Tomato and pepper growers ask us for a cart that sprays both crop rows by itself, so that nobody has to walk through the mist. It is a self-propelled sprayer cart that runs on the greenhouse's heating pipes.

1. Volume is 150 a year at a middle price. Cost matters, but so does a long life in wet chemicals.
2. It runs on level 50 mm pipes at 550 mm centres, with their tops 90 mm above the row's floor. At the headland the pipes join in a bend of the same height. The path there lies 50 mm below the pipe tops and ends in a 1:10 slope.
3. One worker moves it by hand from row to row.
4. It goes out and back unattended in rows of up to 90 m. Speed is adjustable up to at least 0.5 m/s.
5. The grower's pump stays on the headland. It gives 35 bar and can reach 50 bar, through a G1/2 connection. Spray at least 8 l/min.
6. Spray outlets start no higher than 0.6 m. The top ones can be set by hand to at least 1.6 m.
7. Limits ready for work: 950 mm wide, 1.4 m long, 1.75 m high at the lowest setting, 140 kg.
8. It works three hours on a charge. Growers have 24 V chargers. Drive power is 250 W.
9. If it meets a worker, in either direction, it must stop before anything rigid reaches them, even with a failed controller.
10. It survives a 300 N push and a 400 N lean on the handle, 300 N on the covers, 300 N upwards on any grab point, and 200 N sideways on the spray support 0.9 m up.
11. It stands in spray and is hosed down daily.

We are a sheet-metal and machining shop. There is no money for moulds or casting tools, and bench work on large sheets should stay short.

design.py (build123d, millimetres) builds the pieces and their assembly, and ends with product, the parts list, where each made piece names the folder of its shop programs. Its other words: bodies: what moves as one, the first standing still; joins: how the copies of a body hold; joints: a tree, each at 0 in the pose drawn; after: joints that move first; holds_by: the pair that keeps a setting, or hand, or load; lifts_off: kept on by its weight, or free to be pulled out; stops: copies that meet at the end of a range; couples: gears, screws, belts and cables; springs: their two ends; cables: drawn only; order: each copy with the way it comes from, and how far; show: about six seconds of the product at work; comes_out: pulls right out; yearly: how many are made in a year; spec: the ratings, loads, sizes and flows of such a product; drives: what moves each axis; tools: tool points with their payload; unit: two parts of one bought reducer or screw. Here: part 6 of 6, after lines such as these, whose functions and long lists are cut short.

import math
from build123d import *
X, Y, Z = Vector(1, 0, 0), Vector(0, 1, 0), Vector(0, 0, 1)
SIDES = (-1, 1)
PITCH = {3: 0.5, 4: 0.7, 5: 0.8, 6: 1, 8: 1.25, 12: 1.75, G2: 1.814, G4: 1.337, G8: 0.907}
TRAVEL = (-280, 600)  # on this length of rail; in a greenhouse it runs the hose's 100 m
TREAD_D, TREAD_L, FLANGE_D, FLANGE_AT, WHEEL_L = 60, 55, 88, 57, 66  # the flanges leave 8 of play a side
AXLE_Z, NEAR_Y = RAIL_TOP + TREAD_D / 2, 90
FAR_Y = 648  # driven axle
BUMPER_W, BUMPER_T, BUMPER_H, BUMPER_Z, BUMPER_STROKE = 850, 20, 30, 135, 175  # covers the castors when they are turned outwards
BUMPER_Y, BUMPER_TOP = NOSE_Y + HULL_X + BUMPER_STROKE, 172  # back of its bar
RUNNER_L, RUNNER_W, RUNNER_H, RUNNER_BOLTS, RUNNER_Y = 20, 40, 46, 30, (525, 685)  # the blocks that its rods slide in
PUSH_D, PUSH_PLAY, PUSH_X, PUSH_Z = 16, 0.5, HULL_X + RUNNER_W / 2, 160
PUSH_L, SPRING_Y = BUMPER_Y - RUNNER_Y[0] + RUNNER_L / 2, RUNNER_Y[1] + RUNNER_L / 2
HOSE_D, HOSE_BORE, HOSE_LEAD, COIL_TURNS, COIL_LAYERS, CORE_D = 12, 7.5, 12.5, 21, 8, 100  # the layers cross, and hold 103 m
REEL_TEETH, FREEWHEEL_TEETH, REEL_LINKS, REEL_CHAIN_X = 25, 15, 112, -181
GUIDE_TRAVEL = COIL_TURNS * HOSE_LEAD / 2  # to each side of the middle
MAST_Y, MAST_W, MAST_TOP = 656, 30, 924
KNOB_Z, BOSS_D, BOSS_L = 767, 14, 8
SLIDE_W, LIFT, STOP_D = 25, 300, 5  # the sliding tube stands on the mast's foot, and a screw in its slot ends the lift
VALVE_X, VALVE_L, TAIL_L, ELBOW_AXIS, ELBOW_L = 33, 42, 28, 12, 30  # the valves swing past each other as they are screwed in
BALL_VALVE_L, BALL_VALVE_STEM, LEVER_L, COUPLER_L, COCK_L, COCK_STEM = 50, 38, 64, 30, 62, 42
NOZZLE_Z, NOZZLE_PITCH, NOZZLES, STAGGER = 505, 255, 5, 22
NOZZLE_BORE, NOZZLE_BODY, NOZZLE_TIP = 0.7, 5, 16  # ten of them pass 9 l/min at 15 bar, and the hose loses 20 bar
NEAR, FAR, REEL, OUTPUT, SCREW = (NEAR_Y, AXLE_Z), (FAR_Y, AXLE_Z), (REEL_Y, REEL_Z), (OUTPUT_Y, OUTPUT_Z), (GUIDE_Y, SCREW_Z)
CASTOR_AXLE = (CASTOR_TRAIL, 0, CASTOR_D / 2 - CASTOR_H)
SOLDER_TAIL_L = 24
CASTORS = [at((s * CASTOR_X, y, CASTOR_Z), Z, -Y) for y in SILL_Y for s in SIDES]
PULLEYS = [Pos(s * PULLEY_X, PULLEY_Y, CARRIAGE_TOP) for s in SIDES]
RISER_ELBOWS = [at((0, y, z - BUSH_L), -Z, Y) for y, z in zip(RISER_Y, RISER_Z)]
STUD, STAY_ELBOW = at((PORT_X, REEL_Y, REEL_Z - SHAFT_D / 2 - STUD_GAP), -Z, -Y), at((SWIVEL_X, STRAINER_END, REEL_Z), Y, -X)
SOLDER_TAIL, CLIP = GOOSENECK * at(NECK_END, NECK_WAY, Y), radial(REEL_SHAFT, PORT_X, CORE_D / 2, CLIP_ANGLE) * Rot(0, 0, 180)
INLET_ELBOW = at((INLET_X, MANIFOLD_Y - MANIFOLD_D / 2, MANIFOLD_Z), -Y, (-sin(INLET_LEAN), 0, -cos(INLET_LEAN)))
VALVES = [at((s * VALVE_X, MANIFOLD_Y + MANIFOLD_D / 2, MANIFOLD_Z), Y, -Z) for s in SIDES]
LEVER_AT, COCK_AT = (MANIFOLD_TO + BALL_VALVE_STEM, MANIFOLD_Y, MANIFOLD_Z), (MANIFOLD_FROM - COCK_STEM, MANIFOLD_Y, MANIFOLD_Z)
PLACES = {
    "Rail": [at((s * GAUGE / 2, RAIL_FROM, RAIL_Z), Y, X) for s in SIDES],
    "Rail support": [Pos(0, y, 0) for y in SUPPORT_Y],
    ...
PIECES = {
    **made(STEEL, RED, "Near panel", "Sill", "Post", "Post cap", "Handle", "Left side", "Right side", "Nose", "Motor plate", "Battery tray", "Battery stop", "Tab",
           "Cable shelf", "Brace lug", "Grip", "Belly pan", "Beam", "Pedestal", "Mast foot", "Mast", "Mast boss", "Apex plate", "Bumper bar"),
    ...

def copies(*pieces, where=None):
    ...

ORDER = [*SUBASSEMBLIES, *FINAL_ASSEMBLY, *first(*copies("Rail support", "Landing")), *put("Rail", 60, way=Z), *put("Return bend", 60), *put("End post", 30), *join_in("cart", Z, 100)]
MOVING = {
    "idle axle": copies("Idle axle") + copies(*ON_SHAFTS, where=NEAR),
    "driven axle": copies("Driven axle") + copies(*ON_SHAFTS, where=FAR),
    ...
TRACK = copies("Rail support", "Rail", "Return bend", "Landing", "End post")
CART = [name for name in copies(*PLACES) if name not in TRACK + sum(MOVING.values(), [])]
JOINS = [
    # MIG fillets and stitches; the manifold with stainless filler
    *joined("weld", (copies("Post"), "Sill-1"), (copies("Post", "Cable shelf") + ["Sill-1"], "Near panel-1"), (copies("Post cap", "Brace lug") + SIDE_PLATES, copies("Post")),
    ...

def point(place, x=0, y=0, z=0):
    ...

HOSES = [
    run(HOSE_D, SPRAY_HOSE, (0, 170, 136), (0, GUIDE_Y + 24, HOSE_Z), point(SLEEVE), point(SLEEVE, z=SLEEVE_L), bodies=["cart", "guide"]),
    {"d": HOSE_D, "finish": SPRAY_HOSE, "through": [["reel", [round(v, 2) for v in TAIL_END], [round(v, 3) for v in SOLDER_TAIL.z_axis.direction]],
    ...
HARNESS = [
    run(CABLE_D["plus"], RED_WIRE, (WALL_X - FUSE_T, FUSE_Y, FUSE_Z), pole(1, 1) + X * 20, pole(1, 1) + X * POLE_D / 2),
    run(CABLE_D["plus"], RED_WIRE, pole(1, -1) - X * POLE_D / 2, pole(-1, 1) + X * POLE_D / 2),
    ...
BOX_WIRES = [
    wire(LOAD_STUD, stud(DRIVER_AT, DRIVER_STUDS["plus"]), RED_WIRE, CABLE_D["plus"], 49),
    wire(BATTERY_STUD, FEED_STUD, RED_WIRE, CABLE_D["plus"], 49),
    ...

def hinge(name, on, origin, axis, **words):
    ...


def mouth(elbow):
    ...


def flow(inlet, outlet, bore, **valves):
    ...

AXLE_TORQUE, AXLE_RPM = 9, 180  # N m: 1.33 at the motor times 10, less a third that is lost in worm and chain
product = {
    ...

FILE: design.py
    "pieces": PIECES,
    "bodies": {"track": TRACK, "cart": CART, **MOVING},
    "joins": JOINS,
    "joints": [
        {"name": "travel", "type": "slide", "on": "track", "moves": "cart", "at": [0, FAR_Y, AXLE_Z], "axis": [0, 1, 0], "range": list(TRAVEL), "lifts_off": True, "comes_out": True},
        *[hinge(name, "cart", (0, *axis), -X) for name, axis in (("driven axle", FAR), ("idle axle", NEAR), ("motor shaft", OUTPUT), ("reel", REEL), ("guide screw", SCREW))],
        hinge("slip clutch", "reel", (REEL_CHAIN_X, *REEL), -X, holds_by=["Clutch lining-2", "Reel sprocket-1"]),
        hinge("freewheel", "driven axle", (REEL_CHAIN_X, *FAR), -X),
        hinge("hose roller", "idle axle", (0, *NEAR), -X),
        {"name": "guide", "type": "slide", "on": "cart", "moves": "guide", "at": [0, *SCREW], "axis": [1, 0, 0], "range": [-GUIDE_TRAVEL, GUIDE_TRAVEL]},
        {"name": "bumper", "type": "slide", "on": "cart", "moves": "bumper", "at": [0, RUNNER_Y[1], PUSH_Z], "axis": [0, -1, 0], "range": [0, BUMPER_STROKE]},
        *[hinge(f"guide roller {k}", "guide", place.position, Z) for k, place in enumerate(PULLEYS, 1)],
        *[hinge(f"castor fork {k}", "cart", place.position, Z) for k, place in enumerate(CASTORS, 1)],
        *[hinge(f"castor wheel {k}", f"castor fork {k}", point(place, *CASTOR_AXLE), X) for k, place in enumerate(CASTORS, 1)],
        {"name": "knob", "type": "screw", "on": "cart", "moves": "knob", "at": [0, MAST_Y, KNOB_Z], "axis": [-1, 0, 0], "pitch": PITCH[STOP_D], "range": [0, 14 * 360], "comes_out": True},
        {"name": "boom", "type": "slide", "on": "cart", "moves": "boom", "at": [0, MAST_Y, MAST_TOP], "axis": [0, 0, 1], "range": [0, LIFT], "after": {"knob": 360},
         "holds_by": ["Knob stud-1", "Sliding tube-1"]},
        hinge("lever", "cart", LEVER_AT, Z, range=[0, 90]),
        hinge("cock key", "cart", COCK_AT, Z),
    ],
    "stops": [{"joint": "travel", "at": TRAVEL[1], "between": ["Safety edge-1", "End post-1"]},
              {"joint": "bumper", "at": 0, "between": ["End washer-5", "Bumper block-1"]}, {"joint": "bumper", "at": BUMPER_STROKE, "between": ["Bumper bar-1", "Nose-1"]},
              {"joint": "boom", "at": 0, "between": ["Sliding tube-1", "Mast foot-1"]}, {"joint": "boom", "at": LIFT, "between": ["Sliding tube-1", "Button screw M5x12-1"]}],
    "springs": [{"copy": f"Bumper spring-{k}", "from": ["cart", [s * PUSH_X, SPRING_Y, PUSH_Z]], "to": ["bumper", [s * PUSH_X, BUMPER_Y, PUSH_Z]]} for k, s in enumerate(SIDES, 1)],
    "couples": [
        {"follows": "driven axle", "drive": "travel", "ratio": 360 / (math.pi * TREAD_D), "between": ["Tyre-1", "Rail-1"], "friction": True},
        {"follows": "idle axle", "drive": "travel", "ratio": 360 / (math.pi * TREAD_D), "between": ["Rail wheel-1", "Rail-1"], "friction": True},
        {"follows": "motor shaft", "drive": "driven axle", "between": ["Drive sprocket-2", "Drive sprocket-1"], "belt": "Drive chain-1"},
        {"follows": "reel", "drive": "driven axle", "between": ["Reel sprocket-1", "Freewheel-1"], "belt": "Reel chain-1"},
        {"follows": "guide screw", "drive": "reel", "between": ["Guide sprocket-2", "Guide sprocket-1"], "belt": "Guide chain-1"},
        {"follows": "guide", "drive": "guide screw", "ratio": HOSE_LEAD / 360, "between": ["Follower-1", "Reversing screw-1"], "unit": True},
    ],
    "drives": [{"joint": "travel", "by": ["Gearmotor-1", "Gearmotor shaft-1"], "rated": AXLE_TORQUE * 2000 / TREAD_D, "peak": 2 * AXLE_TORQUE * 2000 / TREAD_D,
                "speed": round(AXLE_RPM * math.pi * TREAD_D / 60)}],

    # Battery rail: two 12 V 40 Ah blocks in series, 24 V, 30 A fuse; 4 mm2 to the contactor, the driver and the fuse block.
    # Charge socket: 5 A from an outside charger, 1.5 mm2, through the block's 7.5 A fuse.
    # Control rail: 24 V, 2 A, through the block's 3 A fuse, the power rocker and the board's fuse; 5 V, 0.1 A from the board's regulator.
    # Stop loop: from the control rail through the stop button, the safety edge's opening contacts, the contactor's coil and a switch on the board. A pressed edge
    # or a broken lead drops the contactor without the controller, and the board has no switch that could bridge the edge.
    # Live rail: 24 V, 30 A behind the contactor's NO contact; it feeds the driver alone.
    # Brake loop, 21 A at full speed, 2.5 mm2: from one motor terminal through the contactor's NC contact and the braking resistor to the other. It closes
    # whenever the contactor drops, and the motor's own voltage drives it, so the cart brakes without battery, driver or controller.
    # Gearmotor, 14 A rated and 28 A peak: 30 A driver, 2 x 2.5 mm2 motor cable; speed and direction come from the board's driver plug.
    # Two solenoid valves, 0.35 A each: control rail behind the stop button, board switches, field plug, trunk, distribution box, one two-core lead each.
    # Two rail sensors and distance counter: board inputs, field plug, trunk, distribution box, one three-core lead each; the safety edge has a two-core lead.
    # Home sensor: board input, hose plug, the three-core loop under the box. Buttons, selectors, speed knob and meter: one plug each.
    # Supply, stop button, coil, meter, driver, speed knob, home sensor and trunk each have a plug that no other lead shares.
    # A cable of several cores is drawn as one, up to the middle of its terminals
    "cables": HOSES + HARNESS + BOX_WIRES,
    "order": ORDER,
    "show": [{"move": {"knob": 360}, "seconds": 0.4}, {"move": {"boom": LIFT}, "seconds": 1}, {"move": {"knob": 0}, "seconds": 0.4},
             {"move": {"travel": TRAVEL[1]}, "seconds": 2}, {"move": {"travel": TRAVEL[0]}, "seconds": 2.5}],
    "tools": [{"on": f"Nozzle-{k}", "at": list(point(PLACES["Nozzle"][k - 1], z=NOZZLE_TIP)), "payload_kg": 0} for k in (NOZZLES, 2 * NOZZLES)],
    "spec": {
        "grams": 158000,  # an estimate: 125 kg for the cart with its filled hose, and 33 kg for the length of track with its landing
        "volts": 24, "watts": 250, "run_hours": 3,
        "mates": [["Hose coupling-1", "G1/2"]],
        "loads": [{"on": "Handle-1", "newtons": 300, "way": [0, 1, 0]}, {"on": "Handle-1", "newtons": 400, "way": [0, 0, -1]}, {"on": "Grip-1", "newtons": 300, "way": [0, 0, 1]},
                  {"on": "Hood-1", "newtons": 300, "way": [0, 0, -1]}, {"on": "Mast-1", "newtons": 200, "way": [1, 0, 0]},
                  *[{"in": name, "bar": 50} for name in copies("Reel shaft", "Gooseneck", "Manifold", "Riser")]],
        "flows": [flow(point(SOLDER_TAIL, z=SOLDER_TAIL_L - 2), mouth(STAY_ELBOW), 5),
                  *[flow(mouth(INLET_ELBOW), point(valve, z=VALVE_L + TAIL_L - 2), 5) for valve in VALVES],
                  *[flow(mouth(elbow), point(PLACES["Nozzle"][(k + 1) * NOZZLES - 1], z=2), 4) for k, elbow in enumerate(RISER_ELBOWS)],
                  flow(mouth(INLET_ELBOW), point(PLACES["Ball valve"][0], z=BALL_VALVE_L + COUPLER_L - 2), 5, open={"lever": 0}, shut={"lever": 90}),
                  flow(mouth(INLET_ELBOW), point(PLACES["Drain cock"][0], z=COCK_L - 2), 5, open={"cock key": 90}, shut={"cock key": 0})],
    },
}
